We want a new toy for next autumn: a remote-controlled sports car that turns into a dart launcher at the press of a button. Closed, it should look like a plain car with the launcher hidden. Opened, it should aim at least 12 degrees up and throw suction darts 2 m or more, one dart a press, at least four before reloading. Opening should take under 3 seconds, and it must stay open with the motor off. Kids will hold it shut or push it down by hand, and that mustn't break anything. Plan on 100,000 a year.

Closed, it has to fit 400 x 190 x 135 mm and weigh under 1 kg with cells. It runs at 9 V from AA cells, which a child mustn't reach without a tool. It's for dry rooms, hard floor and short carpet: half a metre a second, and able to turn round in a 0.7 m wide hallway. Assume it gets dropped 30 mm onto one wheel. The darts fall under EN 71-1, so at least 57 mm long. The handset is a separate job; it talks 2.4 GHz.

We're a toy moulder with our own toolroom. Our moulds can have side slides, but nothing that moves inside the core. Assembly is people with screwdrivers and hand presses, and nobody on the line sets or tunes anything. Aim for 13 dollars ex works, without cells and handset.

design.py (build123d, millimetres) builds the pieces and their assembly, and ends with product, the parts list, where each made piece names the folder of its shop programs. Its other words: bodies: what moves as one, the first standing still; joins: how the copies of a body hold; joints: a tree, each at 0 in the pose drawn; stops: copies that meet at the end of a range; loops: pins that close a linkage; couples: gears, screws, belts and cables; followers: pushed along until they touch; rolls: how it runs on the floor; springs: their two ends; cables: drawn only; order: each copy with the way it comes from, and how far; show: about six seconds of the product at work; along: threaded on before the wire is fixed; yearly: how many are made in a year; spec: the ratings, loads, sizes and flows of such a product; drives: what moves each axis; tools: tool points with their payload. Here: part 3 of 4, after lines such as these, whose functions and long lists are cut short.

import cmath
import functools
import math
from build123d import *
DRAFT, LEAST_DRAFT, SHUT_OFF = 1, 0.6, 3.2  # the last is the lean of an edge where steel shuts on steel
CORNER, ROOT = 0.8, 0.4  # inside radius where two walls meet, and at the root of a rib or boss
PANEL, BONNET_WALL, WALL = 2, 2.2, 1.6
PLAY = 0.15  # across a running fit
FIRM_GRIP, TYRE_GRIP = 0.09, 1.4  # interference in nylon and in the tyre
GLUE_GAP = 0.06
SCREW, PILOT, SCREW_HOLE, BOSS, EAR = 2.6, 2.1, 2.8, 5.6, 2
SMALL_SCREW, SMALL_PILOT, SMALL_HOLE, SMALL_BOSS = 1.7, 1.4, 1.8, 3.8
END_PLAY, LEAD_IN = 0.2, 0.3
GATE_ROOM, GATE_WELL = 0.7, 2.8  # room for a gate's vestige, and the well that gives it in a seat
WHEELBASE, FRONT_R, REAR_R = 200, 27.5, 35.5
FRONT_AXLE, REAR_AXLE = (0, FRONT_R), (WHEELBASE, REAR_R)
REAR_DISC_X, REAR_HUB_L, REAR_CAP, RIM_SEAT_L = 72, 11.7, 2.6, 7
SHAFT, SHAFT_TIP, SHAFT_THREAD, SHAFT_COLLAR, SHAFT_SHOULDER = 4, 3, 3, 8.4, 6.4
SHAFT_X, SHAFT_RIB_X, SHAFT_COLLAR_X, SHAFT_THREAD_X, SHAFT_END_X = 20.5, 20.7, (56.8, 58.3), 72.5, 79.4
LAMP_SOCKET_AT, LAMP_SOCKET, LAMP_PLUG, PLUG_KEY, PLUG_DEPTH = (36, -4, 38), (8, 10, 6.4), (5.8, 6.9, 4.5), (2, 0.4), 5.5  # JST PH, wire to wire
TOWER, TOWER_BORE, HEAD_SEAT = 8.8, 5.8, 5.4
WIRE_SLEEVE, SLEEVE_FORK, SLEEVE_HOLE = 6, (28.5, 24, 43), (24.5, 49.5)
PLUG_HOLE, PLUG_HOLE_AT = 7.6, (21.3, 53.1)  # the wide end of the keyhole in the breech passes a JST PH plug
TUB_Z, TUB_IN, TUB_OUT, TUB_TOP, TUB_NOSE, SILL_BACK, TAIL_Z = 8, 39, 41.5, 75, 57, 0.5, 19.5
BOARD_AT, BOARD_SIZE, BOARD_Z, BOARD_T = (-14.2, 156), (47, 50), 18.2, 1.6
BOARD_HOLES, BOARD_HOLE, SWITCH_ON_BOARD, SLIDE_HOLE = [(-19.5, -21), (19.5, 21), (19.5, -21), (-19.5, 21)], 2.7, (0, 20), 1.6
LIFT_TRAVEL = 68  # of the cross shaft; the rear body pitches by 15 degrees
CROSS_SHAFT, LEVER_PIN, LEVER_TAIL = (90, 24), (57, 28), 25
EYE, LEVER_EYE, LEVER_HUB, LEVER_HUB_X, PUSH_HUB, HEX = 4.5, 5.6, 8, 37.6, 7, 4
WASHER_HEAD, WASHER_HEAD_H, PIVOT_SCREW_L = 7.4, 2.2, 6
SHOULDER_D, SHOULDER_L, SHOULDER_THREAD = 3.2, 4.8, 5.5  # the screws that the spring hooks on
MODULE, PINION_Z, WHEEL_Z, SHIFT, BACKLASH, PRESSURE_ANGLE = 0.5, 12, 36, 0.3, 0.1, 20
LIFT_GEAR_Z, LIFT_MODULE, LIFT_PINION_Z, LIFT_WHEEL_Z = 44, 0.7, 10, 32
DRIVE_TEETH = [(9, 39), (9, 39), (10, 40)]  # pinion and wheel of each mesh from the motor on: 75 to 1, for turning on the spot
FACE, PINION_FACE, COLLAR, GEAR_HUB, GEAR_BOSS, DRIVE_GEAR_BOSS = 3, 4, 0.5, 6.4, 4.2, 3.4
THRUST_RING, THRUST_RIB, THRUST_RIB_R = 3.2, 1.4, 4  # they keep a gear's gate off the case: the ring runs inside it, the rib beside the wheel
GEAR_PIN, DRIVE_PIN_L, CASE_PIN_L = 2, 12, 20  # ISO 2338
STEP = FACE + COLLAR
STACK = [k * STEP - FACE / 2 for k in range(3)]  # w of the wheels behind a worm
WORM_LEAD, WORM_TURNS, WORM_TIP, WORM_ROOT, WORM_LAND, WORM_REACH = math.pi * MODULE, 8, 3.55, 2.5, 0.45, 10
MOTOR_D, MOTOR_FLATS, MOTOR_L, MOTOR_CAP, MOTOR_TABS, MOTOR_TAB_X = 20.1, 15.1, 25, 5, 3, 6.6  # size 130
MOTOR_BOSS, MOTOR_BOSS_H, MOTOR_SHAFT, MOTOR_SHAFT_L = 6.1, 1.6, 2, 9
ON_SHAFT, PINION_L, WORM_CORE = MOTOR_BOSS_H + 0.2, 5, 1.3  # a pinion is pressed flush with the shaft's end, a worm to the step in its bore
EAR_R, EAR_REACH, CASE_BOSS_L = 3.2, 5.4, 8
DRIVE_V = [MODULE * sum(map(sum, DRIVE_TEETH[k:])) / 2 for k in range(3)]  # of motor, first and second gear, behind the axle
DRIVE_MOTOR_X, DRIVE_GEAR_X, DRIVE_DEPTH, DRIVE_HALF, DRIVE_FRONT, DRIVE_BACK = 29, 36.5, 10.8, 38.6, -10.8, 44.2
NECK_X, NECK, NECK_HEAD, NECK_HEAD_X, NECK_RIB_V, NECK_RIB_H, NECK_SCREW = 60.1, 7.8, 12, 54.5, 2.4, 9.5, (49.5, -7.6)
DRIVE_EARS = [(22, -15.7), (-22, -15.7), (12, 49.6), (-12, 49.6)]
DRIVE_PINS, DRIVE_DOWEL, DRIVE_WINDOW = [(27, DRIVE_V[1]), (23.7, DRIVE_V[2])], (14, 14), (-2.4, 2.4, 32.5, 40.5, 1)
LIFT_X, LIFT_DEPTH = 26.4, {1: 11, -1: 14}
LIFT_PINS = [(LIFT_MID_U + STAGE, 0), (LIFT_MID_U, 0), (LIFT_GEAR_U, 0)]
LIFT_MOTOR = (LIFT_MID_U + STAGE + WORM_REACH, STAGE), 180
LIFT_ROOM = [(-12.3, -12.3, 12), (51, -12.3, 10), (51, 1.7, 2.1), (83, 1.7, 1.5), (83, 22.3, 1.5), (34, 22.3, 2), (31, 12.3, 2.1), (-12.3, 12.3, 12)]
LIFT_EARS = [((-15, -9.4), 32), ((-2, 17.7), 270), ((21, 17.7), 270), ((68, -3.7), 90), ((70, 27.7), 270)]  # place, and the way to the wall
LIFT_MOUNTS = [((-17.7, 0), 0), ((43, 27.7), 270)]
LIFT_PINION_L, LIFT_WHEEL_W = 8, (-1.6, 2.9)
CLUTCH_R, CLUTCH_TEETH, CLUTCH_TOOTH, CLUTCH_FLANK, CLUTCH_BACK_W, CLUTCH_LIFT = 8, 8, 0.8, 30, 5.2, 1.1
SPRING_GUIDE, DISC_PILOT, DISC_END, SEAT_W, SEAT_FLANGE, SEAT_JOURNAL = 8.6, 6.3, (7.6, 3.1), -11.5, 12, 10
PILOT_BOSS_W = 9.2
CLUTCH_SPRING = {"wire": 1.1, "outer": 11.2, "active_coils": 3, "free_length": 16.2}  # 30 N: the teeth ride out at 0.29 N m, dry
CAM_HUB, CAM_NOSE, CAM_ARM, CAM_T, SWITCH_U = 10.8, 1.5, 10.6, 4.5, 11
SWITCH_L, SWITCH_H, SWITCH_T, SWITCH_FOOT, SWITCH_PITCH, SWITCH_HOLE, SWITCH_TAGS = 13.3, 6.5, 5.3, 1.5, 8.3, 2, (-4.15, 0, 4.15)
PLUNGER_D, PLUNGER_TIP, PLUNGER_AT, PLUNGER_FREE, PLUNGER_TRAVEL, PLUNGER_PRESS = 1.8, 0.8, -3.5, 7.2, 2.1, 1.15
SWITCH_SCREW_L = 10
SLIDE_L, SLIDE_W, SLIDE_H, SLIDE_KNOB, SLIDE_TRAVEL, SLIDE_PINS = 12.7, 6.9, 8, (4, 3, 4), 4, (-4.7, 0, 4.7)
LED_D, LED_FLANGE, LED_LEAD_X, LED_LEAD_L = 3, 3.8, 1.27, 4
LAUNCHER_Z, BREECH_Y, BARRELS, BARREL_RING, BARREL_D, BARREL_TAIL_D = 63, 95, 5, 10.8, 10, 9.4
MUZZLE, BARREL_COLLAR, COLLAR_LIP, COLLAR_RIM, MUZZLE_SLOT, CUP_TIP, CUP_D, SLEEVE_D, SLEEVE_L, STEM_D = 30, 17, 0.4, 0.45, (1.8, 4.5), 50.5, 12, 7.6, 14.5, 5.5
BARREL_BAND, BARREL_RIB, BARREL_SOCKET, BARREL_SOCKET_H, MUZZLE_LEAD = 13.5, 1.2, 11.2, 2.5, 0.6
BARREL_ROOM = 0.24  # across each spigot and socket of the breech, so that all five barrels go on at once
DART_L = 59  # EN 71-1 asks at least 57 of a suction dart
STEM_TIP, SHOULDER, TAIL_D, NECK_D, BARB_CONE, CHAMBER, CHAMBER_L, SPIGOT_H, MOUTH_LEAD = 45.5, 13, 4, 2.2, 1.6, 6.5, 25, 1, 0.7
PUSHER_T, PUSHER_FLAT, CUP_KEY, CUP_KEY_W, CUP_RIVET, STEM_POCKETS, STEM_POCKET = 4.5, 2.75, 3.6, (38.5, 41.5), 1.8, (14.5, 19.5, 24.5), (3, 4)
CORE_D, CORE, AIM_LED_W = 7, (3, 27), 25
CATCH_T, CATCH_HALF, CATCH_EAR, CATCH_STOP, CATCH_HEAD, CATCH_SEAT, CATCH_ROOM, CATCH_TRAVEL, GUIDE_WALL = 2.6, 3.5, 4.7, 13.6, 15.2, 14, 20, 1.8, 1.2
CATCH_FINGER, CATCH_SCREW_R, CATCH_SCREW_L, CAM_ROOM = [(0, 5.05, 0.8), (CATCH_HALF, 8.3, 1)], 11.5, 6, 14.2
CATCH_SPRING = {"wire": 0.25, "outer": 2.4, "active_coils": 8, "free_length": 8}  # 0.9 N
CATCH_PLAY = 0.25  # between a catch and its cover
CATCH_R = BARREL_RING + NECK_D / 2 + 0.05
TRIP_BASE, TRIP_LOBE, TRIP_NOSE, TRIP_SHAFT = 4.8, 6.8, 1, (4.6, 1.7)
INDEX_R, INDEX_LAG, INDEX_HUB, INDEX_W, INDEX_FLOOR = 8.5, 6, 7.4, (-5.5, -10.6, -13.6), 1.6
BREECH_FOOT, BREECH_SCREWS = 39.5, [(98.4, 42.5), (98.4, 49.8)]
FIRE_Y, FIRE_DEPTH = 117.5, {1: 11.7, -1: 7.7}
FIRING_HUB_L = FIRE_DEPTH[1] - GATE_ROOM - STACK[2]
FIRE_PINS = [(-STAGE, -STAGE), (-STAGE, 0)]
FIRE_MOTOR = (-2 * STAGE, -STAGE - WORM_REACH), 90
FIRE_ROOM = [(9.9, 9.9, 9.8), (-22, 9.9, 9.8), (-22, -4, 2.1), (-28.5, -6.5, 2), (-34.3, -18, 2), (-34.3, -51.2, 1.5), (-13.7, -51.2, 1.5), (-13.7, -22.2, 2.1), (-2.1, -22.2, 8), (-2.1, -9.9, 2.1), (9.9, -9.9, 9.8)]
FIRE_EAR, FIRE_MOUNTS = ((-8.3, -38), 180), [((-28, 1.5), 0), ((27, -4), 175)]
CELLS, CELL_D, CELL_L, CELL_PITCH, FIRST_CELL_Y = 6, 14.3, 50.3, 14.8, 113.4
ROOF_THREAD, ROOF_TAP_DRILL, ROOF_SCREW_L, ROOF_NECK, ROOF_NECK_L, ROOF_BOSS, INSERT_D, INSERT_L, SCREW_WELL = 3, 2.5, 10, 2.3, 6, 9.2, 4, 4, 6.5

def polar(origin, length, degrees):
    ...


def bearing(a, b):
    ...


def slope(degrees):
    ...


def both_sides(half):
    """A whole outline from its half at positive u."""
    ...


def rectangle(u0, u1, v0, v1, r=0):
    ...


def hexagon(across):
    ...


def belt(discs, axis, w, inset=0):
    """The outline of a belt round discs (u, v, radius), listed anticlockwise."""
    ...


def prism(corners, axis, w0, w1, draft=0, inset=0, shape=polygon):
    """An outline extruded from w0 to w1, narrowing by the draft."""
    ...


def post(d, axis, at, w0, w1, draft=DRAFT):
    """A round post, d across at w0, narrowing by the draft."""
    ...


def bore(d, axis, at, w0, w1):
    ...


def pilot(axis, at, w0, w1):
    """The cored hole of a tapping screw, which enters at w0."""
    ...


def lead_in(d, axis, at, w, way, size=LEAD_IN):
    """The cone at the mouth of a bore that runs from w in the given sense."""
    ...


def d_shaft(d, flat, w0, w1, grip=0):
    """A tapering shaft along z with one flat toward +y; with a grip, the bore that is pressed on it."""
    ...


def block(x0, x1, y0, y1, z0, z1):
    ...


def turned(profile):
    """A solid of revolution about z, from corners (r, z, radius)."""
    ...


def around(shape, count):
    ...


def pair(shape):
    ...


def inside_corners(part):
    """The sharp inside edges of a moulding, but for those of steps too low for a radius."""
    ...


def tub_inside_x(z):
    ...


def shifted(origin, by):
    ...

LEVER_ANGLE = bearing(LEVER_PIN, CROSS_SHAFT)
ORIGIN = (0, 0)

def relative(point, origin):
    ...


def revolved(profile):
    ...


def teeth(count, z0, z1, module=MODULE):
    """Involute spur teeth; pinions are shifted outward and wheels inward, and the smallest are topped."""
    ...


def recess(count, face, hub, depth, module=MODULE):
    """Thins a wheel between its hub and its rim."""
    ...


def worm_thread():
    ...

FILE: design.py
def worm_bore():
    seat = bore(MOTOR_SHAFT - FIRM_GRIP, "z", ORIGIN, 0, MOTOR_SHAFT_L - ON_SHAFT)
    return seat + lead_in(MOTOR_SHAFT - FIRM_GRIP, "z", ORIGIN, 0, 1) + bore(WORM_CORE, "z", ORIGIN, 0, WORM_TURNS * WORM_LEAD)


def make_worm():
    thread, length, run_out = worm_thread(), WORM_TURNS * WORM_LEAD, 1.5
    with BuildPart() as worm:
        add(thread)
        add(turned([(0, -0.1), (WORM_ROOT - 0.3, -0.1), (WORM_TIP + 0.2, run_out), (WORM_TIP + 0.2, length - run_out), (WORM_ROOT - 0.3, length + 0.1), (0, length + 0.1)]), mode=Mode.INTERSECT)
        add(worm_bore(), mode=Mode.SUBTRACT)
    return worm.part


# ==== Safety clutch and switch cam, in the lift case's frame
def clutch_teeth(inner, outer, play=0):
    face, crest, run = LIFT_WHEEL_W[1], 0.3 + play, CLUTCH_TOOTH / slope(CLUTCH_FLANK)
    tooth = both_sides([(crest, face - CLUTCH_TOOTH - play), (crest + run, face)])
    return around(prism(tooth, "x", inner, outer), CLUTCH_TEETH)


def make_lift_wheel():
    """Rides free on the clutch disc's hub. The spring presses it into the disc's teeth; overloaded, it backs off along its pinion."""
    with BuildPart() as wheel:
        add(teeth(LIFT_WHEEL_Z, *LIFT_WHEEL_W, LIFT_MODULE))
        add(recess(LIFT_WHEEL_Z, LIFT_WHEEL_W[0], CLUTCH_SPRING["outer"] + 1, 1.4, LIFT_MODULE), mode=Mode.SUBTRACT)
        add(clutch_teeth(5.5, CLUTCH_R + END_PLAY, 0.02), mode=Mode.SUBTRACT)
        Hole((SPRING_GUIDE + PLAY) / 2)
    return wheel.part


SWITCH_FACE_W = -LIFT_DEPTH[-1] - WALL
CAM_W = SWITCH_FACE_W - END_PLAY, SWITCH_FACE_W - END_PLAY - CAM_T


def make_clutch_disc():
    """Keyed to the cross shaft. Its hub carries wheel, spring, seat and cam, and its pilot runs in the outer case."""
    with BuildPart() as disc:
        add(bore(2 * CLUTCH_R + END_PLAY, "z", ORIGIN, CLUTCH_BACK_W, LIFT_WHEEL_W[1]))
        add(clutch_teeth(5.7, CLUTCH_R - END_PLAY))
        add(post(SPRING_GUIDE, "z", ORIGIN, LIFT_WHEEL_W[1], SEAT_W, 0.5))
        add(d_shaft(*DISC_END, SEAT_W, CAM_W[1]))
        add(post(DISC_PILOT, "z", ORIGIN, CLUTCH_BACK_W, LIFT_DEPTH[1], 0.5))
        for end in CAM_W[1], LIFT_DEPTH[1]:  # the shaft enters at the wider mouth, in the long hub
            add(prism(hexagon(HEX + 0.04), "z", LIFT_WHEEL_W[1], end, -0.5), mode=Mode.SUBTRACT)
    return disc.part


def make_spring_seat():
    """Pressed on the disc's hub up to its step, it shuts the spring in before the clutch goes into the case."""
    flange = END_PLAY - LIFT_DEPTH[-1]
    with BuildPart() as seat:
        add(post(SEAT_FLANGE, "z", ORIGIN, flange, SEAT_W))
        add(bore(SEAT_JOURNAL, "z", ORIGIN, flange, CAM_W[0]))
        add(d_shaft(*DISC_END, SEAT_W, CAM_W[1], FIRM_GRIP), mode=Mode.SUBTRACT)
    return seat.part


def make_switch_cam():
    """One arm meets the upper switch head-on when the car is shut, the other the lower one when it is open; the flat lets it on one way only."""
    nose = SWITCH_U - PLUNGER_FREE + PLUNGER_PRESS - CAM_NOSE, CAM_ARM
    reach, angle = math.hypot(*nose), bearing(ORIGIN, nose)
    with BuildPart() as cam:
        add(post(CAM_HUB, "z", ORIGIN, *CAM_W, 0.5))
        for turn in angle, -angle - LIFT_TRAVEL:
            add(prism([(*ORIGIN, CAM_HUB / 2 - 1), (*polar(ORIGIN, reach, turn - LEVER_ANGLE), CAM_NOSE + 0.02)], "z", *CAM_W, 0.5, shape=belt))
        add(d_shaft(*DISC_END, SEAT_W, CAM_W[1] - 1, FIRM_GRIP), mode=Mode.SUBTRACT)
        add(lead_in(DISC_END[0] - 0.2, "z", ORIGIN, CAM_W[0], -1, 0.9), mode=Mode.SUBTRACT)  # leads the hub in, and takes the vestige of the seat's gate
    return cam.part


# ==== Gear cases
def case_body(room, side, depth, wall=0):
    """A case's room with a radius round its floor; with a wall, the case's outside."""
    with BuildPart() as body:
        add(prism(room, "z", 0, side * (depth + wall), LEAST_DRAFT, -wall))
        fillet(body.faces().sort_by(Axis.Z, reverse=side > 0)[0].edges(), CORNER + wall)
    return body.part


def rib(u0, u1, v0, v1, floor, top=0):
    return prism(rectangle(u0, u1, v0, v1), "z", top, floor + math.copysign(0.3, floor), -LEAST_DRAFT)


def ear(at, way, side, reach=EAR_REACH):
    return prism([(*at, EAR_R), (*polar(at, reach, way), EAR_R)], "z", 0, side * EAR, DRAFT, shape=belt)


def case_boss(at, way, w0, w1):
    """A screw boss on the outside of a case, tied to its wall."""
    web = prism([(*polar(at, BOSS / 2 - 0.9, way), 0.9), (*polar(at, EAR_REACH, way), 0.9)], "z", w0, w1 - 1, LEAST_DRAFT, shape=belt)
    return post(BOSS + 0.2, "z", at, w0, w1, LEAST_DRAFT) + web


def drive_neck():
    """Carries the half shaft out to the bearing at the wheel; two gussets tie it to the case's wall."""
    end = NECK_HEAD_X + 1
    gusset = [(DRIVE_HALF, -1), (end, -1), (end, 1 - NECK_HEAD / 2), (DRIVE_HALF + 1, -NECK_RIB_H), (DRIVE_HALF, -NECK_RIB_H)]
    with BuildPart() as neck:
        add(bore(NECK, "x", ORIGIN, DRIVE_HALF, end) & block(0, NECK_X, -NECK, NECK, -NECK, 0))
        for v in -NECK_RIB_V, NECK_RIB_V:
            add(prism(gusset, "y", v - 2, v + 2) & prism(rectangle(0, NECK_X, v - 1, v + 1), "z", 0, -DRIVE_DEPTH, DRAFT))
        add(prism([(DRIVE_HALF, DRIVE_FRONT), (NECK_SCREW[0], DRIVE_FRONT), (end + 1, 1.5 - NECK_HEAD / 2), (end + 1, NECK_HEAD / 2 - 1.5), (DRIVE_HALF, -DRIVE_FRONT)], "z", 0, -EAR, DRAFT))
        add(post(2 * EAR_R + 0.6, "z", NECK_SCREW, 0, -EAR))
    return neck.part


def drive_ribs(floor, flat):
    """What stands on the floor of the case's left side."""
    wall, motor_v, motor_back = DRIVE_HALF + 0.3, DRIVE_V[0], DRIVE_MOTOR_X - MOTOR_L - 0.1
    with BuildPart() as ribs:
        add(rib(SHAFT_RIB_X, DRIVE_GEAR_X - 2 * STEP - 2 * FACE - GATE_ROOM, DRIVE_FRONT - 0.3, 5.5, floor))  # bears the shaft's tip
        for k, (x, v) in enumerate(DRIVE_PINS):  # a rib at each end of each gear
            face = DRIVE_GEAR_X - k * STEP
            add([rib(x - 1.1, face - FACE - PINION_FACE - GATE_ROOM, v - 3.5, v + 3.5, floor), rib(face + COLLAR + END_PLAY, wall, v - 3.5, v + 1.65, floor)])
            add(rib(x, face - FACE - END_PLAY, v - THRUST_RIB / 2, v + THRUST_RIB / 2, floor, -THRUST_RIB_R))
        add(rib(DRIVE_MOTOR_X + 0.1, DRIVE_MOTOR_X + 1.5, flat + 1.6, DRIVE_BACK + 0.3, floor))
        add([rib(motor_back - 1.3, motor_back, v0, v1, floor) for v0, v1 in ((flat - 0.5, motor_v - 4.5), (motor_v + 4.5, DRIVE_BACK + 0.3))])  # behind the motor
        add(post(4.2, "z", DRIVE_DOWEL, 0, floor - 0.3, -LEAST_DRAFT))
    return ribs.part


def drive_seats():
    """The beds of the left half shaft, the motor's boss and the gears' pins."""
    collar_from, collar_to = SHAFT_COLLAR_X
    with BuildPart() as seats:
        for d, x0, x1 in (SHAFT_TIP + PLAY, SHAFT_X, DRIVE_MOTOR_X), (SHAFT + PLAY, DRIVE_GEAR_X, NECK_X), (SHAFT_COLLAR + 0.4, collar_from - 0.1, collar_to + 0.1), (SHAFT_SHOULDER + PLAY, collar_to, NECK_X):
            add(bore(d, "x", ORIGIN, x0, x1))
        add(bore(MOTOR_BOSS + 0.1, "x", (DRIVE_V[0], 0), DRIVE_MOTOR_X - 1, DRIVE_MOTOR_X + 2))
        add([bore(GEAR_PIN + 0.02, "x", (v, 0), x - 0.05, x + DRIVE_PIN_L + 0.05) for x, v in DRIVE_PINS])
    return seats.part


def make_drive_case():
    """The lower half; turned over, it is the upper one. u is x, and the axle lies at v = 0."""
    room, floor, motor_v = rectangle(-DRIVE_HALF, DRIVE_HALF, DRIVE_FRONT, DRIVE_BACK, 1.5), -DRIVE_DEPTH, DRIVE_V[0]
    flat = motor_v - MOTOR_FLATS / 2 - 0.15
    with BuildPart() as case:
        add(case_body(room, -1, DRIVE_DEPTH, WALL))
        add([ear(at, 270 if at[1] > 0 else 90, -1) for at in DRIVE_EARS])
        add(pair(drive_neck()))
        add(case_body(room, -1, DRIVE_DEPTH), mode=Mode.SUBTRACT)
        add(rib(-DRIVE_PINS[0][0], DRIVE_PINS[0][0], flat - WALL, flat, floor))  # keys the motors' flats
        add(pair(drive_ribs(floor, flat)))
        fillet(inside_corners(case.part), ROOT)
        add(pair(bore(NECK_HEAD, "x", ORIGIN, NECK_HEAD_X, NECK_X) & block(0, NECK_X, -NECK_HEAD, NECK_HEAD, -NECK_HEAD, 0)))  # the bearings at the wheels
        add([post(BOSS, "z", NECK_SCREW, -EAR, -CASE_BOSS_L, LEAST_DRAFT), post(2, "z", DRIVE_DOWEL, 0, 2.5)])  # a screw through the other half's neck runs into the first
        dowel_holes = [post(2.2, "z", DRIVE_DOWEL, floor - WALL, -WALL, LEAST_DRAFT), post(2.1, "z", (-DRIVE_DOWEL[0], DRIVE_DOWEL[1]), 0, -8, 0.5)]
        window = prism(rectangle(*DRIVE_WINDOW), "z", floor, floor - WALL)  # for the leads, and for air
        screw_holes = [bore(SCREW_HOLE, "z", at, 0, -EAR) for at in DRIVE_EARS + [(-NECK_SCREW[0], NECK_SCREW[1])]] + [pilot("z", NECK_SCREW, 0, -CASE_BOSS_L)]
        add([*pair(drive_seats()), *dowel_holes, window, *screw_holes], mode=Mode.SUBTRACT)
    return case.part


def motor_frame(motor):
    """x runs along the motor's shaft from its front face."""
    at, way = motor
    return Pos(*at) * Rot(Z=way)


def motor_cradle(motor, floor, front_span):
    """The walls that hold a motor's two bosses, and the saddles under its flat."""
    walls = rib(0.1, 1.5, *front_span, floor) + rib(-MOTOR_L - 1.4, -MOTOR_L - 0.1, -4.6, 4.6, floor)
    parts = list((walls - bore(MOTOR_BOSS + 0.1, "x", ORIGIN, -MOTOR_L - 2, 2)).solids())
    flat = math.copysign(MOTOR_FLATS / 2 + 0.05, floor)
    parts += [rib(x - 0.7, x + 0.7, -6, 6, floor, flat) for x in (-4, -17)]
    return [motor_frame(motor) * part for part in parts]


def pin_boss(at, gear_end, floor, pin_end):
    """Reaches from the floor to a gear, and holds the gear's pin; at the gear's gated end only a narrow ring reaches it."""
    side = math.copysign(1, floor)
    boss = post(GEAR_BOSS - 0.2, "z", at, gear_end + (GATE_ROOM if side > 0 else -END_PLAY), floor + side * 0.3, -LEAST_DRAFT)
    if side > 0:
        boss += post(THRUST_RING, "z", at, gear_end + END_PLAY, gear_end + GATE_ROOM, -DRAFT)
    return boss, post(GEAR_PIN + 0.02, "z", at, pin_end + side * 0.05, gear_end, -0.5)


def pin_ends(depth):
    return {1: depth[1] + 0.5, -1: depth[1] + 0.5 - CASE_PIN_L}


GEAR_ENDS = [{-1: w - COLLAR, 1: w + FACE + PINION_FACE} for w in STACK[:2]] + [{-1: STACK[2] - LIFT_PINION_L, 1: STACK[2] + STEP}]


def lead_hole(motor):
    """Where a motor's leads leave the half that lies at -w."""
    return motor_frame(motor) * prism(rectangle(-MOTOR_L - 4, -MOTOR_L - 1.7, -8.5, 8.5, 1), "z", -2, -20, -LEAST_DRAFT)


def worm_case(side, room, depth, motor, front_span, pins, outside, inside=()):
    """One half of a case for a motor with a worm; outside lists its ears and bosses, and inside its own ribs and bearings."""
    floor = side * depth[side]
    with BuildPart() as case:
        add([case_body(room, side, depth[side], WALL), *outside])
        add(case_body(room, side, depth[side]), mode=Mode.SUBTRACT)
        bosses, holes = zip(*[pin_boss(at, ends[side], floor, pin_ends(depth)[side]) for at, ends in zip(pins, GEAR_ENDS)])
        add([*motor_cradle(motor, floor, front_span), *bosses, *inside])
        fillet(inside_corners(case.part), ROOT)
        add(list(holes), mode=Mode.SUBTRACT)
        for at in pins:
            if abs(floor) - abs(pin_ends(depth)[side]) > 3:  # cores the boss from outside
                add(post(2.2, "z", at, floor + side * WALL, pin_ends(depth)[side] + side * 1.2), mode=Mode.SUBTRACT)
        if side < 0:
            add(lead_hole(motor), mode=Mode.SUBTRACT)
    return case.part


LIFT_FRONT_SPAN, FIRE_FRONT_SPAN = (-MOTOR_D / 2 - 0.5, 5), (-5, MOTOR_D / 2 + 0.5)


def switch_place(at, way, face, hand):
    """A switch on a case's face, its plunger's line crossing that of its holes at the given place; the hand turns it over."""
    return Pos(*at, face - SWITCH_T / 2) * Rot(Z=way - 90) * Rot(Y=90 - 90 * hand) * Pos(-PLUNGER_AT, 0, -SWITCH_T / 2)


def switch_hole(place, end):
    """(u, v) of a switch's hole: end is 1 for the one far from the plunger, -1 for the near one."""
    return tuple((place * Pos(X=end * SWITCH_PITCH / 2)).position)[:2]


def switch_mount(place, face, boss):
    """A peg and a screw's boss, and the screw's hole."""
    peg, screw_at, tip = switch_hole(place, -1), switch_hole(place, 1), face - SWITCH_T + SWITCH_SCREW_L + 0.6
    return [post(SWITCH_HOLE - 0.04, "z", peg, face + 0.5, face - SWITCH_T + 1, 0.5), post(boss, "z", screw_at, tip, face + 1, -DRAFT)], bore(SMALL_PILOT, "z", screw_at, face, tip)


INDEX_FACE_W = -FIRE_DEPTH[-1] - WALL
INDEX_FLAT = (INDEX_R - CAM_NOSE) * math.cos(math.pi / BARRELS) + CAM_NOSE + 0.05  # where the free plunger's tip stands
END_SWITCHES = [switch_place((SWITCH_U, -hand * CAM_ARM), 180, SWITCH_FACE_W, hand) for hand in (-1, 1)]
INDEX_SWITCH = switch_place((-INDEX_FLAT - PLUNGER_FREE, 0), 0, INDEX_FACE_W, -1)


def mount_w(at):
    return tub_inside_x(CROSS_SHAFT[1] + at[1]) - LIFT_X - 0.03


def make_outer_lift_case():
    bosses = [case_boss(at, way, 0, CASE_BOSS_L) for at, way in LIFT_EARS] + [case_boss(at, way, 0, mount_w(at)) for at, way in LIFT_MOUNTS]
    hub = post(LEVER_HUB + 2.6, "z", ORIGIN, PILOT_BOSS_W, LIFT_DEPTH[1], -DRAFT)  # centres the clutch disc's pilot
    ribs = around(rib(LEVER_HUB / 2 + 0.8, 12.6, -0.7, 0.7, LIFT_DEPTH[1], PILOT_BOSS_W + 0.5), 4)[1:]
    with BuildPart() as case:
        add(worm_case(1, LIFT_ROOM, LIFT_DEPTH, LIFT_MOTOR, LIFT_FRONT_SPAN, LIFT_PINS, bosses, [hub, *ribs]))
        add([pilot("z", at, 0, CASE_BOSS_L) for at, _ in LIFT_EARS] + [pilot("z", at, mount_w(at), 0) for at, _ in LIFT_MOUNTS], mode=Mode.SUBTRACT)
        add(bore(LEVER_HUB + 0.1, "z", ORIGIN, LIFT_DEPTH[1], LIFT_DEPTH[1] + WALL), mode=Mode.SUBTRACT)
        Hole((DISC_PILOT + 0.1) / 2, LIFT_DEPTH[1] + WALL)
        add(lead_in(DISC_PILOT + 0.1, "z", ORIGIN, PILOT_BOSS_W, 1, 0.5), mode=Mode.SUBTRACT)
    return case.part


def make_inner_lift_case():
    ribs = around(rib(SEAT_FLANGE / 2 + 0.4, 12.6, -0.6, 0.6, -LIFT_DEPTH[-1], LIFT_WHEEL_W[0] - CLUTCH_LIFT), 4)[1:]  # stiffen the floor, and keep the wheel in mesh
    with BuildPart() as case:
        add(worm_case(-1, LIFT_ROOM, LIFT_DEPTH, LIFT_MOTOR, LIFT_FRONT_SPAN, LIFT_PINS, [ear(at, way, -1) for at, way in LIFT_EARS], ribs))
        add([bore(SCREW_HOLE, "z", at, 0, -EAR) for at, _ in LIFT_EARS], mode=Mode.SUBTRACT)
        for place in END_SWITCHES:
            studs, hole = switch_mount(place, SWITCH_FACE_W, SMALL_BOSS)
            add(studs + [prism([(*at, 0.6) for at in (switch_hole(place, 1), LIFT_PINS[2])], "z", SWITCH_FACE_W + 4, SWITCH_FACE_W + 1, -DRAFT, shape=belt) - bore(GEAR_PIN + 1, "z", LIFT_PINS[2], SWITCH_FACE_W, 0)])
            add(hole, mode=Mode.SUBTRACT)
        Hole((SEAT_JOURNAL + PLAY) / 2, LIFT_DEPTH[-1] + WALL)
    return case.part


def fire_mounts(side):
    return [ear(at, way, side, reach) for (at, way), reach in zip(FIRE_MOUNTS, (6, 17))]


def fire_mount_holes(side):
    return [bore(SCREW_HOLE, "z", at, 0, side * EAR) for at, _ in FIRE_MOUNTS]


def make_front_firing_case():
    with BuildPart() as case:
        add(worm_case(1, FIRE_ROOM, FIRE_DEPTH, FIRE_MOTOR, FIRE_FRONT_SPAN, FIRE_PINS, fire_mounts(1) + [case_boss(*FIRE_EAR, 0, CASE_BOSS_L)]))
        add(fire_mount_holes(1) + [pilot("z", FIRE_EAR[0], 0, CASE_BOSS_L)], mode=Mode.SUBTRACT)
        Hole((TRIP_SHAFT[0] + PLAY) / 2, FIRE_DEPTH[1] + WALL)
    return case.part


def make_rear_firing_case():
    studs, hole = switch_mount(INDEX_SWITCH, INDEX_FACE_W, SMALL_BOSS + 1)
    hub = post(INDEX_HUB + 3, "z", ORIGIN, INDEX_W[0] - 1, INDEX_FACE_W + 1, -DRAFT)  # rear bearing, for the index wheel's hub
    with BuildPart() as case:
        add(worm_case(-1, FIRE_ROOM, FIRE_DEPTH, FIRE_MOTOR, FIRE_FRONT_SPAN, FIRE_PINS, fire_mounts(-1) + [ear(*FIRE_EAR, -1)], [hub]))
        add(studs)
        add(fire_mount_holes(-1) + [bore(SCREW_HOLE, "z", FIRE_EAR[0], 0, -EAR), hole], mode=Mode.SUBTRACT)
        Hole((INDEX_HUB + PLAY) / 2, FIRE_DEPTH[-1] + WALL)
    return case.part


# ==== Launcher
BARREL_AT = (0, BARREL_RING)
CHAMBER_MOUTH = CHAMBER + 2 * CHAMBER_L * slope(0.5)
BARREL_END_D = BARREL_TAIL_D - 2 * BARREL_BAND * slope(DRAFT)


def make_barrels():
    slot_w, slot_l = MUZZLE_SLOT
    with BuildPart() as barrel:
        add(post(BARREL_D, "z", BARREL_AT, BARREL_COLLAR, MUZZLE, LEAST_DRAFT))
        add(post(BARREL_TAIL_D, "z", BARREL_AT, BARREL_BAND, 0))
        add(post(BARREL_D, "z", BARREL_AT, BARREL_COLLAR, BARREL_BAND))
        for end in CORE:  # web to the core
            add(prism(rectangle(-0.9, 0.9, 2.8, BARREL_RING - 4), "z", BARREL_COLLAR, end, LEAST_DRAFT))
    with BuildPart() as cluster:
        add(around(barrel.part, BARRELS))
        add(prism([(*polar(ORIGIN, BARREL_RING, 90 + 360 * k / BARRELS), BARREL_D / 2 + COLLAR_RIM) for k in range(BARRELS)], "z", BARREL_COLLAR + COLLAR_LIP, BARREL_COLLAR - WALL, DRAFT, shape=belt))
        add([post(CORE_D, "z", ORIGIN, BARREL_COLLAR, end, LEAST_DRAFT) for end in CORE])
        fillet(inside_corners(cluster.part).filter_by(lambda edge: edge.center().Z > BARREL_BAND + 0.1 or edge.distance_to((0, 0, edge.center().Z)) < CORE_D / 2), ROOT)
        add(around(prism(rectangle(-BARREL_RIB / 2, BARREL_RIB / 2, BARREL_RING, BARREL_RING + BARREL_D / 2 + 0.15), "z", BARREL_COLLAR, BARREL_SOCKET_H + END_PLAY, LEAST_DRAFT), BARRELS))
        add(around(post(CHAMBER_MOUTH, "z", BARREL_AT, 0, CHAMBER_L, 0.5), BARRELS), mode=Mode.SUBTRACT)
        add(around(post(STEM_D + 0.2, "z", BARREL_AT, CHAMBER_L, MUZZLE, -0.5), BARRELS), mode=Mode.SUBTRACT)
        add(around(lead_in(STEM_D + 0.3, "z", BARREL_AT, MUZZLE, -1, MUZZLE_LEAD), BARRELS), mode=Mode.SUBTRACT)
        add(around(prism(rectangle(-slot_w / 2, slot_w / 2, BARREL_RING, BARREL_RING + BARREL_D), "z", MUZZLE, MUZZLE - slot_l, DRAFT), BARRELS), mode=Mode.SUBTRACT)
        add(pilot("z", ORIGIN, CORE[0], BARREL_COLLAR - 1), mode=Mode.SUBTRACT)
        add(bore(LED_FLANGE + GLUE_GAP, "z", ORIGIN, AIM_LED_W, CORE[1]), mode=Mode.SUBTRACT)  # socket of the aiming LED
        add(post(3.4, "z", ORIGIN, AIM_LED_W, BARREL_COLLAR + 0.6), mode=Mode.SUBTRACT)
        add(prism(rectangle(-1.1, 1.1, -CORE_D, 0), "z", CORE[1], BARREL_COLLAR + 0.8, LEAST_DRAFT), mode=Mode.SUBTRACT)  # way out for its leads
    return cluster.part

def breech_pilots():
    return [hole for y, z in BREECH_SCREWS for hole in pair(pilot("x", (z - LAUNCHER_Z, BREECH_Y - y), tub_inside_x(z) + 0.2, TUB_IN - 7))]


CATCH_W = -WALL, -WALL - CATCH_T
COVER_W = CATCH_W[1] - CATCH_PLAY, CATCH_W[1] - CATCH_PLAY - WALL
CATCH_SCREW_AT = polar(ORIGIN, CATCH_SCREW_R, 90 + 180 / BARRELS)
SPRING_SLOT = CATCH_SPRING["outer"] / 2 + 0.15
CATCH_POCKET = both_sides([(CATCH_HALF + 0.1, 4), (CATCH_HALF + 0.1, CATCH_STOP), (CATCH_EAR + 0.1, CATCH_STOP), (CATCH_EAR + 0.1, CATCH_HEAD + CATCH_TRAVEL), (SPRING_SLOT, CATCH_HEAD + CATCH_TRAVEL), (SPRING_SLOT, CATCH_ROOM)])


def catch_star(w0, w1):
    """The outline that the catches' guides and their cover share."""
    with BuildPart() as star:
        add(around(prism(CATCH_POCKET, "z", w0, w1, inset=-GUIDE_WALL), BARRELS))
        add(bore(2 * CATCH_SEAT, "z", ORIGIN, w0, w1))
        add(bore(CAM_ROOM, "z", ORIGIN, w0, w1), mode=Mode.SUBTRACT)
    return star.part


def make_breech():
    """Carries barrels, catches and firing case between the tub's walls."""
    wing = [(tub_inside_x(z) - 0.02, z - LAUNCHER_Z) for z in (BREECH_FOOT, BREECH_SCREWS[1][1] + 3)]
    with BuildPart() as breech:
        add(prism(both_sides([*wing, (32.5, -9, 1), (32.5, 5, 3), (15, 21.5, 4)]), "z", 0, -WALL, DRAFT))
        for y, z in BREECH_SCREWS:
            add(pair(prism(rectangle(TUB_IN - 8.2, tub_inside_x(z) - 0.06, z - LAUNCHER_Z - 2.7, z - LAUNCHER_Z + 2.7), "z", -WALL, BREECH_Y - y - 2.7, LEAST_DRAFT)))
        add(breech_pilots(), mode=Mode.SUBTRACT)
        for at, _ in FIRE_MOUNTS:
            add(post(BOSS, "z", at, BREECH_Y - FIRE_Y + EAR, -WALL, -LEAST_DRAFT))
            add(pilot("z", at, BREECH_Y - FIRE_Y + EAR, -10), mode=Mode.SUBTRACT)
            add(post(3, "z", at, 0, -8.5), mode=Mode.SUBTRACT)
        add(catch_star(-WALL, COVER_W[0]))
        add(around(prism(CATCH_POCKET, "z", -WALL, COVER_W[0]), BARRELS), mode=Mode.SUBTRACT)
        add(around(post(SMALL_PILOT + 0.04, "z", CATCH_SCREW_AT, COVER_W[0], 0, 0.5), BARRELS), mode=Mode.SUBTRACT)
        add(around(post(BARREL_SOCKET, "z", BARREL_AT, 0, BARREL_SOCKET_H) - post(BARREL_END_D + BARREL_ROOM, "z", BARREL_AT, 0, BARREL_SOCKET_H, -DRAFT), BARRELS))
        add(around(bore(CHAMBER_MOUTH - BARREL_ROOM, "z", BARREL_AT, 0, SPIGOT_H), BARRELS))
        add(around(bore(TAIL_D + END_PLAY, "z", BARREL_AT, -WALL, SPIGOT_H), BARRELS), mode=Mode.SUBTRACT)
        add(around(lead_in(TAIL_D + END_PLAY, "z", BARREL_AT, -WALL, 1, MOUTH_LEAD), BARRELS), mode=Mode.SUBTRACT)  # leads the leaving barb in
        add(post(8.2, "z", ORIGIN, 0, CORE[0]))  # cup for the barrels' screw
        add(post(HEAD_SEAT, "z", ORIGIN, -WALL, CORE[0] - EAR), mode=Mode.SUBTRACT)
        for (x, z), d in (SLEEVE_HOLE, WIRE_SLEEVE + 0.1), (PLUG_HOLE_AT, PLUG_HOLE):
            with Locations((x, z - LAUNCHER_Z)):
                Hole(d / 2, MUZZLE)
        Hole(SCREW_HOLE / 2, MUZZLE)
    return breech.part


def make_catch_cover():
    """Shuts the catches and their springs in, and guides each barb until it enters the breech."""
    with BuildPart() as cover:
        add(catch_star(*COVER_W))
        for at, d in (BARREL_AT, TAIL_D + 0.3), (CATCH_SCREW_AT, SMALL_HOLE):
            add(around(bore(d, "z", at, *COVER_W), BARRELS), mode=Mode.SUBTRACT)
    return cover.part


def make_dart_pusher():
    """Passes the spring's force to the dart's shoulder and stays in the barrel; longer than the dart's neck, it keeps the tail in line."""
    with BuildPart() as pusher:
        add(bore(CHAMBER - END_PLAY, "z", ORIGIN, SHOULDER - PUSHER_T, SHOULDER))
        add(block(PUSHER_FLAT, CHAMBER, -CHAMBER, CHAMBER, 0, SHOULDER), mode=Mode.SUBTRACT)  # keeps the gate's vestige off the chamber's wall
        add(bore(TAIL_D + END_PLAY, "z", ORIGIN, SHOULDER - PUSHER_T, SHOULDER), mode=Mode.SUBTRACT)
        add([lead_in(TAIL_D + END_PLAY, "z", ORIGIN, w, way, 0.4) for w, way in ((SHOULDER - PUSHER_T, 1), (SHOULDER, -1))], mode=Mode.SUBTRACT)  # either way round
    return pusher.part


def make_catch():
    """A sprung slider whose window lies in the top dart's neck, with a finger over the trip cam and ears that land on the guides."""
    outline = CATCH_FINGER + [(CATCH_HALF, CATCH_STOP), (CATCH_EAR, CATCH_STOP), (CATCH_EAR, CATCH_HEAD, 0.4), (SPRING_SLOT, CATCH_HEAD), (SPRING_SLOT, CATCH_SEAT)]
    window = TAIL_D / 2 + END_PLAY
    with BuildPart() as catch:
        add(prism(both_sides(outline), "z", *CATCH_W))
        add(prism([(0, BARREL_RING + TRIP_BASE + 0.5 - TRIP_LOBE, window), (0, CATCH_R - window, window)], "z", *CATCH_W, shape=belt), mode=Mode.SUBTRACT)
    return catch.part


# Trip cam and index wheel are drawn in the firing case's frame.
TRIP_W = FIRE_Y - BREECH_Y - WALL - GATE_ROOM, FIRE_Y - BREECH_Y + COVER_W[0]
TRIP_FLAT_W, TRIP_END_W = STACK[2] + FIRING_HUB_L, INDEX_W[2] + INDEX_FLOOR
SHOT = 360 / BARRELS
TRIP_HOME = 90 - SHOT / 2  # midway between two catches; the lobe meets a finger 10 degrees to either side


def make_trip_cam():
    """Lifts each catch in turn; the flat of its shaft clocks the firing wheel and the index wheel."""
    shoulder = FIRE_DEPTH[1] + WALL + END_PLAY
    with BuildPart() as cam:
        add(prism([(*ORIGIN, TRIP_BASE), (TRIP_LOBE - TRIP_NOSE, 0, TRIP_NOSE)], "z", *TRIP_W, 0.5, shape=belt))
        add(post(GEAR_HUB + 0.6, "z", ORIGIN, TRIP_W[1], shoulder))
        add(bore(TRIP_SHAFT[0], "z", ORIGIN, shoulder, TRIP_FLAT_W))
        add(d_shaft(*TRIP_SHAFT, TRIP_FLAT_W, TRIP_END_W))
        add(post(3.4, "z", ORIGIN, TRIP_W[0], shoulder + 1), mode=Mode.SUBTRACT)
        add(post(SMALL_PILOT + 0.04, "z", ORIGIN, TRIP_END_W, TRIP_END_W + CATCH_SCREW_L, 0.5), mode=Mode.SUBTRACT)
    return cam.part


def make_index_wheel():
    """A corner closes the index switch just before the trip cam stands midway between two catches."""
    hub, back, face = INDEX_W
    corners = [(*polar(ORIGIN, INDEX_R - CAM_NOSE, 180 - INDEX_LAG - TRIP_HOME + k * SHOT), CAM_NOSE) for k in range(BARRELS)]
    with BuildPart() as wheel:
        add(prism(corners, "z", back, face, shape=belt))
        add(post(INDEX_HUB + 2, "z", ORIGIN, back, INDEX_FACE_W - END_PLAY))
        add(bore(INDEX_HUB, "z", ORIGIN, back, hub))
        add(d_shaft(*TRIP_SHAFT, TRIP_FLAT_W, TRIP_END_W, -0.04), mode=Mode.SUBTRACT)
        Hole(SMALL_HOLE / 2)
    return wheel.part


def make_dart_stem():
    """The cup is moulded on over its neck and through its cross hole."""
    barb, end, r = CATCH_W[1] - 0.02, CUP_TIP - DART_L, STEM_D / 2
    tail = [(0, end), (0.8, end), (TAIL_D / 2, end + BARB_CONE), (TAIL_D / 2, barb, 0.1), (NECK_D / 2, barb), (NECK_D / 2, 0.4 - WALL), (TAIL_D / 2, 1.3 - WALL), (TAIL_D / 2, SHOULDER)]
    key = [(r, CUP_KEY_W[0]), (CUP_KEY / 2, CUP_KEY_W[0]), (CUP_KEY / 2, CUP_KEY_W[1]), (r, CUP_KEY_W[1])]
    width, length = STEM_POCKET
    with BuildPart() as stem:
        add(turned(tail + [(r, SHOULDER, 0.2), *key, (r, STEM_TIP, 0.5), (0, STEM_TIP)]))
        for w in STEM_POCKETS:
            add(pair(prism(rectangle(-width / 2, width / 2, w, w + length, 0.8), "x", r, WALL / 2, 3)), mode=Mode.SUBTRACT)
        add(bore(CUP_RIVET, "x", (0, (CUP_KEY_W[1] + STEM_TIP) / 2), -r, r), mode=Mode.SUBTRACT)
    return stem.part


def make_dart_cup():
    foot = CUP_TIP - SLEEVE_L
    with BuildPart() as cup:
        add(turned([(0, foot), (SLEEVE_D / 2 - 0.1, foot, 0.4), (SLEEVE_D / 2 + 0.1, CUP_TIP - 3.6, 2), (CUP_D / 2, CUP_TIP - 0.7), (CUP_D / 2, CUP_TIP),
                    (CUP_D / 2 - 0.5, CUP_TIP), (1.5, CUP_TIP - 3.2, 3), (0, CUP_TIP - 3.2)]))
        add(make_dart_stem(), mode=Mode.SUBTRACT)
    return cup.part


def make_receiver_board():
    with BuildPart() as board:
        with BuildSketch():
            Rectangle(*BOARD_SIZE)
            with Locations(*BOARD_HOLES):
                Circle(BOARD_HOLE / 2, mode=Mode.SUBTRACT)
            with Locations(*[shifted(SWITCH_ON_BOARD, (x, 0)) for x in SLIDE_PINS]):
                Circle(SLIDE_HOLE / 2, mode=Mode.SUBTRACT)
        extrude(amount=BOARD_T)
    return board.part


# ==== Bought parts
def make_motor():
    with BuildPart() as motor:
        for less, top, length in (0, 0, MOTOR_L - MOTOR_CAP), (1, MOTOR_CAP - MOTOR_L, MOTOR_CAP):  # can and end cap
            with BuildSketch(Plane.XY.offset(top)):
                Circle((MOTOR_D - less) / 2)
                Rectangle(MOTOR_D + 1, MOTOR_FLATS - less, mode=Mode.INTERSECT)
            extrude(amount=-length)
        fillet(motor.faces().sort_by(Axis.Z)[-1].edges(), 0.9)
        add(bore(MOTOR_BOSS, "z", ORIGIN, -MOTOR_L - MOTOR_TABS / 2, MOTOR_BOSS_H))
        add(bore(MOTOR_SHAFT + 0.04, "z", ORIGIN, -2.6, MOTOR_BOSS_H), mode=Mode.SUBTRACT)
        add(pair(block(MOTOR_TAB_X - 0.2, MOTOR_TAB_X + 0.2, -1, 1, -MOTOR_L - MOTOR_TABS, -MOTOR_L)))
    return motor.part


def dowel(d, z0, z1):
    with BuildPart() as pin:
        add(bore(d, "z", ORIGIN, z0, z1))
        chamfer(pin.edges().filter_by(GeomType.CIRCLE), d / 10)
    return pin.part


def make_motor_shaft():
    return dowel(MOTOR_SHAFT, -2.5, MOTOR_SHAFT_L)


def make_drive_pin():
    return dowel(GEAR_PIN, 0, DRIVE_PIN_L)


def make_gear_pin():
    return dowel(GEAR_PIN, 0, CASE_PIN_L)


def screw(length, head):
    """A cross-head tapping screw; head is its profile from the shank outward."""
    top = head[-1][1]
    with BuildPart() as body:
        add(turned([(0, -length), (0.25, -length), (SCREW / 2, 2.1 - length), (SCREW / 2, 0), *head, (0, top)]))
        add(around(prism(both_sides([(1.35, top + 0.1), (0.4, top - 1.5)]), "y", -0.3, 0.3), 4)[:2], mode=Mode.SUBTRACT)
    return body.part


PAN_HEAD = [(2.45, 0), (2.45, 1.25), (1.65, 2.16)]
FLANGED_HEAD = [(WASHER_HEAD / 2, 0), (WASHER_HEAD / 2, 0.6), (2.5, 0.7), (2.4, 1.4), (1.5, WASHER_HEAD_H)]


def make_short_screw():
    return screw(8, PAN_HEAD)


def make_long_screw():
    return screw(12, PAN_HEAD)


def make_pivot_screw():
    return screw(PIVOT_SCREW_L, FLANGED_HEAD)


def make_roller_screw():
    return screw(8, FLANGED_HEAD)


def make_spring_screw():
    with BuildPart() as body:
        add(screw(SHOULDER_L + SHOULDER_THREAD, FLANGED_HEAD))
        add(bore(SHOULDER_D, "z", ORIGIN, 0, -SHOULDER_L))
    return body.part


def small_screw(length):
    r = SMALL_SCREW / 2
    return revolved([(0, -length), (0.15, -length), (r, 1.36 - length), (r, 0), (1.6, 0), (1.6, 0.82), (1.1, 1.41), (0, 1.41)])


def make_switch_screw():
    return small_screw(SWITCH_SCREW_L)


def make_catch_screw():
    return small_screw(CATCH_SCREW_L)


def make_roof_screw():
    r, neck = ROOF_THREAD / 2, ROOF_NECK / 2
    with BuildPart() as body:
        add(turned([(0, -ROOF_SCREW_L), (r - 0.35, -ROOF_SCREW_L), (r, 0.35 - ROOF_SCREW_L), (r, -ROOF_NECK_L), (neck, -ROOF_NECK_L), (neck, 0), (2.8, 0), (2.8, 1.1), (1.6, 2.4), (0, 2.4)]))
        add(around(prism(both_sides([(1.45, 2.5), (0.4, 0.8)]), "y", -0.35, 0.35), 4)[:2], mode=Mode.SUBTRACT)
    return body.part


def make_roof_insert():
    with BuildPart() as insert:
        add(bore(INSERT_D, "z", ORIGIN, 0, -INSERT_L))
        Hole(ROOF_THREAD / 2)
    return insert.part


def plug_body(play, y0, y1):
    """A lamp plug's section, with the rib that lets it in one way only."""
    (width, _, height), (key, rise) = LAMP_PLUG, PLUG_KEY
    return prism(both_sides([(width / 2, -height / 2), (width / 2, height / 2), (key / 2, height / 2), (key / 2, height / 2 + rise)]), "y", y0, y1, inset=-play)


def make_lamp_socket():
    """Its mouth lies on y = 0."""
    width, length, height = LAMP_SOCKET
    with BuildPart() as socket:
        add(block(-width / 2, width / 2, 0, length, -height / 2, height / 2))
        add(plug_body(0.05, 0, PLUG_DEPTH), mode=Mode.SUBTRACT)
    return socket.part


def make_lamp_plug():
    with BuildPart() as plug:
        add(plug_body(0, PLUG_DEPTH - LAMP_PLUG[1], PLUG_DEPTH))
    return plug.part


def make_wheel_nut():
    with BuildPart() as nut:
        add(prism(hexagon(5.5), "z", 0, 2.4))
        add(turned([(0, 0), (2.75, 0), (3.2, 0.34), (3.2, 2.06), (2.75, 2.4), (0, 2.4)]), mode=Mode.INTERSECT)
        add(turned([(0, 2.4), (2.6, 2.4), (2.6, 3.3), (2.2, 4), (0, 4)]))  # collar with the nylon ring
        Hole(SHAFT_THREAD / 2)
    return nut.part


def make_cell():
    r = CELL_D / 2
    return revolved([(0, 0), (r - 0.4, 0), (r, 0.5), (r, CELL_L - 1.7), (r - 0.4, CELL_L - 1.2), (2.55, CELL_L - 1.2), (2.55, CELL_L), (0, CELL_L)])


def make_led():
    with BuildPart() as led:
        add(turned([(0, 0), (LED_FLANGE / 2, 0), (LED_FLANGE / 2, 1), (LED_D / 2, 1), (LED_D / 2, 5.16, 1.4), (0, 5.16)]))
        add(pair(block(LED_LEAD_X - 0.25, LED_LEAD_X + 0.25, -0.25, 0.25, -LED_LEAD_L, 0)))
    return led.part


def make_end_switch():
    top, middle = SWITCH_H - SWITCH_FOOT, SWITCH_T / 2
    with BuildPart() as case:
        add(prism(rectangle(-SWITCH_L / 2, SWITCH_L / 2, -SWITCH_FOOT, top, 0.4), "z", 0, SWITCH_T))
        add(pair(bore(SWITCH_HOLE, "z", (SWITCH_PITCH / 2, 0), 0, SWITCH_T)), mode=Mode.SUBTRACT)
        add(bore(PLUNGER_D + 0.1, "y", (PLUNGER_AT, middle), top - 3, top), mode=Mode.SUBTRACT)
        add([block(x - 0.25, x + 0.25, -SWITCH_FOOT - 3.5, -SWITCH_FOOT, middle - 0.6, middle + 0.6) for x in SWITCH_TAGS])
    return case.part


def make_end_switch_plunger():
    with BuildPart() as plunger:
        add(bore(PLUNGER_D, "y", (PLUNGER_AT, SWITCH_T / 2), SWITCH_H - SWITCH_FOOT - 0.8, PLUNGER_FREE))
        fillet(plunger.edges().group_by(Axis.Y)[-1], PLUNGER_TIP)
    return plunger.part


def make_power_switch():
    with BuildPart() as body:
        add(block(-SLIDE_L / 2, SLIDE_L / 2, -SLIDE_W / 2, SLIDE_W / 2, 0, SLIDE_H))
        with Locations((0, 0, SLIDE_H)):
            Box(SLIDE_KNOB[0] + SLIDE_TRAVEL + 0.2, SLIDE_KNOB[1] + 0.2, 2, mode=Mode.SUBTRACT)
        add([block(x - 0.6, x + 0.6, -0.2, 0.2, -3.2, 0) for x in SLIDE_PINS])
    return body.part


def make_power_switch_knob():
    length, width, height = SLIDE_KNOB
    with BuildPart() as knob:
        with Locations((-SLIDE_TRAVEL / 2, 0, SLIDE_H - 0.95)):
            Box(length, width, height + 0.95, align=(Align.CENTER, Align.CENTER, Align.MIN))
    return knob.part


# ==== Where the copies stand, what moves, and the order of assembly
PLACES, BODIES = {}, {"front": []}
JOINS, JOINTS, STOPS, LOOPS, COUPLES, FOLLOWERS, SPRINGS, DRIVES, CABLES, ORDER = ([] for _ in range(10))
LEFT, BEHIND, UP = Vector(1, 0, 0), Vector(0, 1, 0), Vector(0, 0, 1)
SIDES = {"left": 1, "right": -1}
LIFT_FRAME = Plane.YZ.location * Pos(*CROSS_SHAFT, LIFT_X)
FIRE_FRAME = Pos(0, FIRE_Y, LAUNCHER_Z) * Plane.XZ.location
BREECH_FRAME = Pos(0, BREECH_Y, LAUNCHER_Z) * Plane.XZ.location
FLIP = Rot(X=180)


def xyz(vector):
    return [round(c, 4) for c in vector]


def point(frame, *local):
    return (frame * Pos(*local)).position


def axis_of(frame, *local):
    return point(frame, *(local or (0, 0, 1))) - frame.position


def stand(origin, z_dir, x_dir=None):
    return Plane(origin=origin, x_dir=x_dir, z_dir=z_dir).location


def outward(side, x, at, toward=None):
    """On one side of the car, with z pointing outward and x toward a second pivot."""
    return stand((side * x, *at), side * LEFT, (0, *relative(toward, at)) if toward else BEHIND)


def copy_of(piece, body, place=Pos()):
    """Notes a copy of a piece on a body, and gives its name."""
    PLACES.setdefault(piece, []).append(place)
    BODIES.setdefault(body, []).append(f"{piece}-{len(PLACES[piece])}")
    return BODIES[body][-1]


def copies_of(piece, body, places):
    return [copy_of(piece, body, place) for place in places]


def joint(kind, name, on, at, axis, moves=None, **more):
    JOINTS.append({"name": name, "type": kind, "on": on, "moves": moves or name, "at": xyz(at), "axis": xyz(axis), **more})


def pivot(name, on, side, x, at, **more):
    joint("hinge", name, on, (side * x, *at), LEFT, **more)


def put(copies, way=None, travel=0, **more):
    return {"put": [copies] if isinstance(copies, str) else copies, **({"from": xyz(way), "travel": travel} if way else {}), **more}


def group(name, *steps):
    ORDER.append({"group": name, "steps": list(steps)})
    return "@" + name


def pressed(first, second):
    JOINS.append([first, second, "press"])
    return first


def glued(first, second):
    JOINS.append([first, second, "glue"])
    return first


def meshed(angle, at, count, other_at, other_count):
    """The angle at which a gear lies in mesh with one that has a tooth at the given angle."""
    line = bearing(at, other_at)
    return line + 180 + ((line - angle) * count / 360 - 0.5) * 360 / other_count


def gear_train(name, frame, output, stages):
    """Gears from the output back toward the motor. output: joint, copy, teeth and angle; a stage: piece, (u, v), w, pinion and wheel teeth."""
    (driver, mate, count, angle), at, gears = output, ORIGIN, []
    for piece, next_at, w, pinion, wheel in stages:
        angle, body = meshed(angle, at, count, next_at, pinion), f"{name} {piece.lower()}"
        gears.append(copy_of(piece, body, frame * Pos(*next_at, w) * Rot(Z=angle)))
        joint("hinge", body, "rear", point(frame, *next_at, w), axis_of(frame))
        COUPLES.append({"follows": body, "drive": driver, "ratio": -count / pinion, "between": [gears[-1], mate]})
        driver, mate, count, at = body, gears[-1], wheel, next_at
    return gears, (driver, mate, at, angle)


def motor_with(name, frame, rotor, gear, piece="Motor"):
    """A motor as a group with its pinion or worm."""
    can, shaft = copy_of(piece, "rear", frame), copy_of(f"{piece} shaft", rotor, frame)
    JOINS.append([gear, shaft, "press"])
    return group(f"{name} motor", put([can, shaft]), put(gear, axis_of(frame), 12)), [can, shaft]


def microswitch(name, case_frame, place, face, press, cam):
    """The steps that fit a switch, whose plunger the cam presses by so much."""
    frame, way = case_frame * place, -axis_of(case_frame)
    case, plunger = copy_of("End switch", "rear", frame), copy_of("End switch plunger", name, frame * Pos(Y=-press))
    joint("slide", name, "rear", point(frame, PLUNGER_AT, PLUNGER_FREE, SWITCH_T / 2), axis_of(frame, 0, -1, 0), range=[round(-press, 2), round(PLUNGER_TRAVEL - press, 2)])
    FOLLOWERS.append({"joint": name, "between": [plunger, cam], "toward": -1})
    return [put([case, plunger], way, 12), put(copy_of("Switch screw", "rear", case_frame * Pos(*switch_hole(place, 1), face - SWITCH_T) * FLIP), way, 14)]


def worm_drive(name, frame, motor, last):
    """The motor and worm that turn the last gear of a train."""
    (front, way), (driver, wheel, at, angle), rotor = motor, last, f"{name} worm"
    hand = math.copysign(1, math.sin(math.radians(bearing(front, at) - way)))  # 1: the wheel lies to the shaft's left
    pitch = 360 / WHEEL_Z
    tooth = hand * math.radians((angle - way + 90 * hand + pitch / 2) % pitch - pitch / 2) * MODULE * WHEEL_Z / 2
    place = frame * motor_frame(motor) * stand((0, 0, 0), (1, 0, 0), (0, hand, 0))
    worm = copy_of("Worm", rotor, place * Pos(Z=ON_SHAFT) * Rot(Z=-360 * (WORM_REACH - ON_SHAFT + tooth) / WORM_LEAD - 180))
    joint("hinge", rotor, "rear", place.position, axis_of(place))
    COUPLES.append({"follows": rotor, "drive": driver, "ratio": -hand * WHEEL_Z, "between": [worm, wheel]})
    return *motor_with(name, place, rotor, worm), place


def drive(name, motor, rpm, ratio, efficiency, slip=math.inf):
    """slip is the torque at which a clutch lets go."""
    rated, peak = (round(min(torque * ratio * efficiency, slip), 3) for torque in (MOTOR_RATED, MOTOR_STALL))
    DRIVES.append({"joint": name, "by": motor, "rated": rated, "peak": peak, "speed": round(6 * rpm / ratio)})


def stop(name, at, *between):
    STOPS.append({"joint": name, "at": at, "between": list(between)})


MOTOR_RATED, MOTOR_STALL, MOTOR_RPM, WHEEL_MOTOR_RPM, CLUTCH_SLIP = 0.001, 0.005, 7000, 13500, 0.29  # N m and rpm, of 130 motors in two windings for 9 V
SPUR_EFFICIENCY, WORM_EFFICIENCY = 0.9, 0.35
SPUR_RATIO = WHEEL_Z / PINION_Z
MOTOR_AT = {}


def assemble_drive_unit():
    frame, trains, shafts = Pos(0, *REAR_AXLE), [], {}
    lower, upper = copies_of("Drive case", "rear", [frame, frame * Rot(Y=180)])
    for hand, side in SIDES.items():
        body, gear_frame = f"{hand} rear wheel", outward(side, DRIVE_GEAR_X, REAR_AXLE) * FLIP
        shafts[hand] = copy_of("Half shaft", body, outward(side, SHAFT_X, REAR_AXLE))
        wheel = pressed(copy_of("Output wheel", body, gear_frame * Pos(Z=2 * STEP)), shafts[hand])
        joint("hinge", body, "rear", (side * REAR_DISC_X, *REAR_AXLE), axis_of(gear_frame))
        (motor_z, first_z), (first_pinion, second_z), (second_pinion, output_z) = DRIVE_TEETH
        stages = [("Second drive gear", (DRIVE_V[2], 0), STEP, second_pinion, second_z), ("First drive gear", (DRIVE_V[1], 0), 0, first_pinion, first_z),
                  ("Pinion", (DRIVE_V[0], 0), DRIVE_GEAR_X - DRIVE_MOTOR_X - MOTOR_SHAFT_L, motor_z, None)]
        (second, first, pinion), (rotor, *_) = gear_train(hand, gear_frame, (body, wheel, output_z, 0), stages)
        MOTOR_AT[hand] = stand((side * DRIVE_MOTOR_X, WHEELBASE + DRIVE_V[0], REAR_R), side * LEFT, UP)
        motor, parts = motor_with(hand, MOTOR_AT[hand], rotor, pinion, "Wheel motor")
        pins = copies_of("Drive pin", "rear", [outward(side, x, (WHEELBASE + v, REAR_R)) for x, v in DRIVE_PINS])
        trains.append(group(f"{hand} train", put(shafts[hand]), put(wheel, -side * LEFT, 15), put(second, side * LEFT, 20), put(first, side * LEFT, 20), put(pins, side * LEFT, 20), put(motor, BEHIND, 20)))
        drive(body, parts, WHEEL_MOTOR_RPM, math.prod(wheel_z / pinion_z for pinion_z, wheel_z in DRIVE_TEETH), SPUR_EFFICIENCY ** 3)
    necks = [put(copy_of("Short screw", "rear", frame * turn * Pos(*NECK_SCREW, EAR)), way, 20) for turn, way in ((Pos(), UP), (Rot(Y=180), -UP))]
    unit = group("drive unit", put(lower), *[put(train, UP, 25) for train in trains], put(upper, UP, 25), *necks)
    screws = copies_of("Long screw", "rear", [frame * Pos(*at, EAR) for at in DRIVE_EARS])
    return [put(unit, UP, 70), put(screws, UP, 60)], shafts


def assemble_lift_unit():
    shaft_frame = LIFT_FRAME * Rot(Z=LEVER_ANGLE)
    inner, outer = copy_of("Inner lift case", "rear", LIFT_FRAME), copy_of("Outer lift case", "rear", LIFT_FRAME)
    seat, disc, wheel, cam = (copy_of(piece, "levers", shaft_frame) for piece in ("Spring seat", "Clutch disc", "Lift wheel", "Switch cam"))
    spring = copy_of("Clutch spring", "levers", shaft_frame * Pos(Z=SEAT_W))
    stages = [("Third gear", LIFT_PINS[2], STACK[2], LIFT_PINION_Z, LIFT_GEAR_Z), ("Second gear", LIFT_PINS[1], STACK[1], PINION_Z, WHEEL_Z), ("First gear", LIFT_PINS[0], STACK[0], PINION_Z, WHEEL_Z)]
    (big, second, first), last = gear_train("lift", LIFT_FRAME, ("lift", wheel, LIFT_WHEEL_Z, LEVER_ANGLE), stages)
    motor, parts, MOTOR_AT["lift"] = worm_drive("lift", LIFT_FRAME, LIFT_MOTOR, last)
    drive("lift", parts, MOTOR_RPM, WHEEL_Z * SPUR_RATIO * LIFT_GEAR_Z / PINION_Z * LIFT_WHEEL_Z / LIFT_PINION_Z, WORM_EFFICIENCY * SPUR_EFFICIENCY ** 3, CLUTCH_SLIP)
    pins = copies_of("Gear pin", "rear", [LIFT_FRAME * Pos(*at, pin_ends(LIFT_DEPTH)[-1]) for at in LIFT_PINS])
    screws = copies_of("Short screw", "rear", [LIFT_FRAME * Pos(*at, -EAR) * FLIP for at, _ in LIFT_EARS])
    switches = [step for name, place, press in zip(("shut switch", "open switch"), END_SWITCHES, (PLUNGER_PRESS, 0)) for step in microswitch(name, LIFT_FRAME, place, SWITCH_FACE_W, press, cam)]
    clutch = group("clutch", put(disc), *[put(copy, -LEFT, 25) for copy in (wheel, spring, pressed(seat, disc))])
    inside = [put(copies, LEFT, 35) for copies in (pins, motor, clutch, first, second, big, outer)]
    unit = group("lift unit", put(inner), *inside, put(screws, -LEFT, 25), put(pressed(cam, disc), -LEFT, 12), *switches)  # run to its shut switch before it goes in
    mounts = copies_of("Short screw", "rear", [outward(1, TUB_OUT, shifted(CROSS_SHAFT, at)) for at, _ in LIFT_MOUNTS])
    return [put(unit, UP, 80), put(mounts, LEFT, 25)]
